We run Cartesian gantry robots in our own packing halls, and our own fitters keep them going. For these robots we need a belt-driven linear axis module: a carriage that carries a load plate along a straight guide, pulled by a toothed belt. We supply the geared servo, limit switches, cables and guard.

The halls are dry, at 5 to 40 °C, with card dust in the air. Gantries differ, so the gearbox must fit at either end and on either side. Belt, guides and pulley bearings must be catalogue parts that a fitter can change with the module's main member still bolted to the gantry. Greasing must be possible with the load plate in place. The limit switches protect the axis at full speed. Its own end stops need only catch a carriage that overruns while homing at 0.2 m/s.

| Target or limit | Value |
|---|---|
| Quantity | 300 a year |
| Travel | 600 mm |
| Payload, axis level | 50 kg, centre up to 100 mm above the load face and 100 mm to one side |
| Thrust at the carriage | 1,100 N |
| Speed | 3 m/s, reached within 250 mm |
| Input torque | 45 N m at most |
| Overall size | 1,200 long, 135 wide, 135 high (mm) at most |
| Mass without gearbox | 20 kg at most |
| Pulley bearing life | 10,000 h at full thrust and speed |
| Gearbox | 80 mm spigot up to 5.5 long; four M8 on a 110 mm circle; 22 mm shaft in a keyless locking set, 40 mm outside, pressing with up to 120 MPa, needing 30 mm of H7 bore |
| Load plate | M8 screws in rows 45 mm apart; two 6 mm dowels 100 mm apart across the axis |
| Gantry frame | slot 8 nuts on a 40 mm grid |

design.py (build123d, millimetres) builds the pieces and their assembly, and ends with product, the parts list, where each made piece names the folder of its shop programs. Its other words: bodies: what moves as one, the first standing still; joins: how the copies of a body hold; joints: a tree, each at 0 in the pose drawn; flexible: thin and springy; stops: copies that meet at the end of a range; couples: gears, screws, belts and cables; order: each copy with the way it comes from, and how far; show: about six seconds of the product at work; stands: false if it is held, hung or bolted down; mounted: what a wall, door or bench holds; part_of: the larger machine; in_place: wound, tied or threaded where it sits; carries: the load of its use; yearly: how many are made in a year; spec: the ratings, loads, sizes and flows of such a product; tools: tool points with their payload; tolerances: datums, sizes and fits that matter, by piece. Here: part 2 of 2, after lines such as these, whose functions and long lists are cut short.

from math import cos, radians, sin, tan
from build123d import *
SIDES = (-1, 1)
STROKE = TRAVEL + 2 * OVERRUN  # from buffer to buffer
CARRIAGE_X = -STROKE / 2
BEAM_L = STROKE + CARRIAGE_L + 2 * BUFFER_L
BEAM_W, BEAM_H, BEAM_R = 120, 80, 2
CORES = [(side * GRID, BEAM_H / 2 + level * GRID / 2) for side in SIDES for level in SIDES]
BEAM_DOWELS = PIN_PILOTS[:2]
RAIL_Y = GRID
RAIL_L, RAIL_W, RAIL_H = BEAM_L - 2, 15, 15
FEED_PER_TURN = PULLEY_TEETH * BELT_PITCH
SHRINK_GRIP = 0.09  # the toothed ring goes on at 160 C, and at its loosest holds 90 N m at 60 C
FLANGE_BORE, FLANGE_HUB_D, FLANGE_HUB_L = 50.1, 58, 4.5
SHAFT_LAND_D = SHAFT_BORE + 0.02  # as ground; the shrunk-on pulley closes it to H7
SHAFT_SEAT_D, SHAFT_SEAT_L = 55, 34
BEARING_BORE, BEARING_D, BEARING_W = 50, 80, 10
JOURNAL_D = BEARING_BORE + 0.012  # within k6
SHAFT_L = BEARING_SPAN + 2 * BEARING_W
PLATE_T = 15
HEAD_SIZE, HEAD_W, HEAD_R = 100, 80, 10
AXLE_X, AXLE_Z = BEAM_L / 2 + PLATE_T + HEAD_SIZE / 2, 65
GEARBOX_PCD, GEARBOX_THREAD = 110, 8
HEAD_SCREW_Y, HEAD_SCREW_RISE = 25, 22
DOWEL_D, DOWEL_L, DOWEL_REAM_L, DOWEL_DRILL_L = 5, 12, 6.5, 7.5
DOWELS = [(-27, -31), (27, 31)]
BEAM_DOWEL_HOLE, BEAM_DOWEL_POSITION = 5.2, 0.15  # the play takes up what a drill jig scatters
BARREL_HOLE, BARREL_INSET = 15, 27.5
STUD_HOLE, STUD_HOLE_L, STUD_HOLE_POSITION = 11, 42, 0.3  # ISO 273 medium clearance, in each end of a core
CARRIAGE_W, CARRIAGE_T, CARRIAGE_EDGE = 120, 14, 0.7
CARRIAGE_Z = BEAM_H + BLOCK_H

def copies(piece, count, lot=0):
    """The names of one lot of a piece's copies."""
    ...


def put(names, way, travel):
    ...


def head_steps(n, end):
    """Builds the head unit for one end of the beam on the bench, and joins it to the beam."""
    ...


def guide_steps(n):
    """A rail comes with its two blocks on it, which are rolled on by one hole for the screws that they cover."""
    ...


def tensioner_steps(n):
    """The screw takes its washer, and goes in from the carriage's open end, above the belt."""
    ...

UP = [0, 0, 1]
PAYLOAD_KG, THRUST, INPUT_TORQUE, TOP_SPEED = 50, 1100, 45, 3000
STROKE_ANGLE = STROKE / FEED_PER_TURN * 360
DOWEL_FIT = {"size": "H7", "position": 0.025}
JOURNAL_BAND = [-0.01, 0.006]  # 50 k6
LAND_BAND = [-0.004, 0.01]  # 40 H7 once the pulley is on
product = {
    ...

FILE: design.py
    "stops": [{"joint": "travel", "at": n * STROKE, "between": ["Carriage-1", name]}
              for n in range(2) for name in copies("Buffer", 2, n)],
    "tools": [{"on": "Carriage-1", "at": [CARRIAGE_X, 0, CARRIAGE_Z + CARRIAGE_T], "payload_kg": PAYLOAD_KG}],
    "carries": [{"on": ["Carriage-1"], "newtons": PAYLOAD_KG * 10}],
    "order": [
        {"put": ["Beam-1"]},
        put(copies("Nut bar", 2), [1, 0, 0], BEAM_L + 10),
        *guide_steps(0),
        # The second rail is only tightened once a gauge plate on the blocks has set it parallel
        *guide_steps(1),
        *head_steps(0, -1),
        *head_steps(1, 1),
        # The clamps lie on the beam between the blocks, 2 lower than drawn until the clamp screws lift them
        put(copies("Belt clamp", 2), UP, 40),
        # The belt is fed into one upper window while the shaft is turned; bore, trough and bore lead it out of the other
        {"put": ["Belt-1"], "in_place": "threaded"},
        put(["Anchor plate-1", "Tension plate-1"], UP, 30),
        put(copies("Grip screw", 12), UP, 30),
        put(["Carriage-1"], UP, 40),
        put(copies("Block screw", 16), UP, 30),
        put(copies("Clamp screw", 8), UP, 40),
        *tensioner_steps(1),
        *tensioner_steps(2),
    ],
    "show": [{"move": {"drive": STROKE_ANGLE}, "seconds": 2}, {"move": {"drive": STROKE_ANGLE / 3}, "seconds": 1.5},
             {"move": {"drive": STROKE_ANGLE * 2 / 3}, "seconds": 1}, {"move": {"drive": 0}, "seconds": 1.5}],
    "tolerances": {
        "Beam": {"general": "ISO 2768-mK", "datums": [[0, RAIL_Y + RAIL_W / 2, BEAM_H], [0, -BEAM_W / 2, BEAM_H / 2]],
                 "features": [*[{"at": [end * (BEAM_L - DOWEL_REAM_L) / 2, y, z], "size": "H8", "position": BEAM_DOWEL_POSITION}
                                for end in SIDES for y, z in BEAM_DOWELS],
                              *[{"at": [end * (BEAM_L - BARREL_INSET) / 2, y, z], "size": "H13", "position": STUD_HOLE_POSITION}
                                for end in SIDES for y, z in CORES]]},
        "Head": {"general": "ISO 2768-mK", "datums": [[-HEAD_SIZE / 2, HEAD_SCREW_Y, 0], [BEARING_D / 2, HEAD_SCREW_Y, 0]],
                 "features": [{"at": [BEARING_D / 2, HEAD_SCREW_Y, 0], "size": "H7", "ra": 0.8},
                              *[{"at": [(DOWEL_REAM_L - HEAD_SIZE) / 2, y, rise], **DOWEL_FIT} for y, rise in DOWELS]]},
        "End plate": {"general": "ISO 2768-mK",
                      "features": [*[{"at": [x, AXLE_Z + rise, PLATE_T - DOWEL_REAM_L / 2], **DOWEL_FIT} for x, rise in DOWELS],
                                   *[{"at": [x, y, DOWEL_REAM_L / 2], **DOWEL_FIT} for x, y in BEAM_DOWELS]]},
        "Hollow shaft": {"general": "ISO 2768-mK",
                         "features": [{"at": [SHAFT_LAND_D / 2, 0, 0], "size": LAND_BAND, "ra": 0.8},
                                      {"at": [SHAFT_SEAT_D / 2, 0, 0], "size": "js6", "ra": 0.8},
                                      *[{"at": [JOURNAL_D / 2, 0, side * (SHAFT_L - BEARING_W) / 2],
                                         "size": JOURNAL_BAND, "ra": 0.8} for side in SIDES]]},
        "Pulley": {"general": "ISO 2768-mK",
                   "features": [{"at": [(SHAFT_SEAT_D - SHRINK_GRIP) / 2, 0, 0], "size": "JS7", "ra": 0.8}]},
        "Pulley flange": {"general": "ISO 2768-fH",
                          "features": [{"at": [FLANGE_BORE / 2, 0, FLANGE_HUB_L / 2], "size": "H9"}]},
    },
    "spec": {
        "size": [2 * AXLE_X + HEAD_SIZE, BEAM_W, CARRIAGE_Z + CARRIAGE_T],
        "grams": 19600,
        "rpm": round(TOP_SPEED * 60 / FEED_PER_TURN),
        "mates": [[name, f"PCD {GEARBOX_PCD}"] for name in copies("Head", 2)],
        # The motor is the host's; rated is the torque that the hollow shaft may take from it
        "work": [{"drive": "drive", "by": "motor", "out": "travel", "travel": STROKE, "newtons": THRUST,
                  "rated": INPUT_TORQUE * 1000}],
        "loads": [{"joint": "drive", "newton_metres": INPUT_TORQUE}],
    },
}
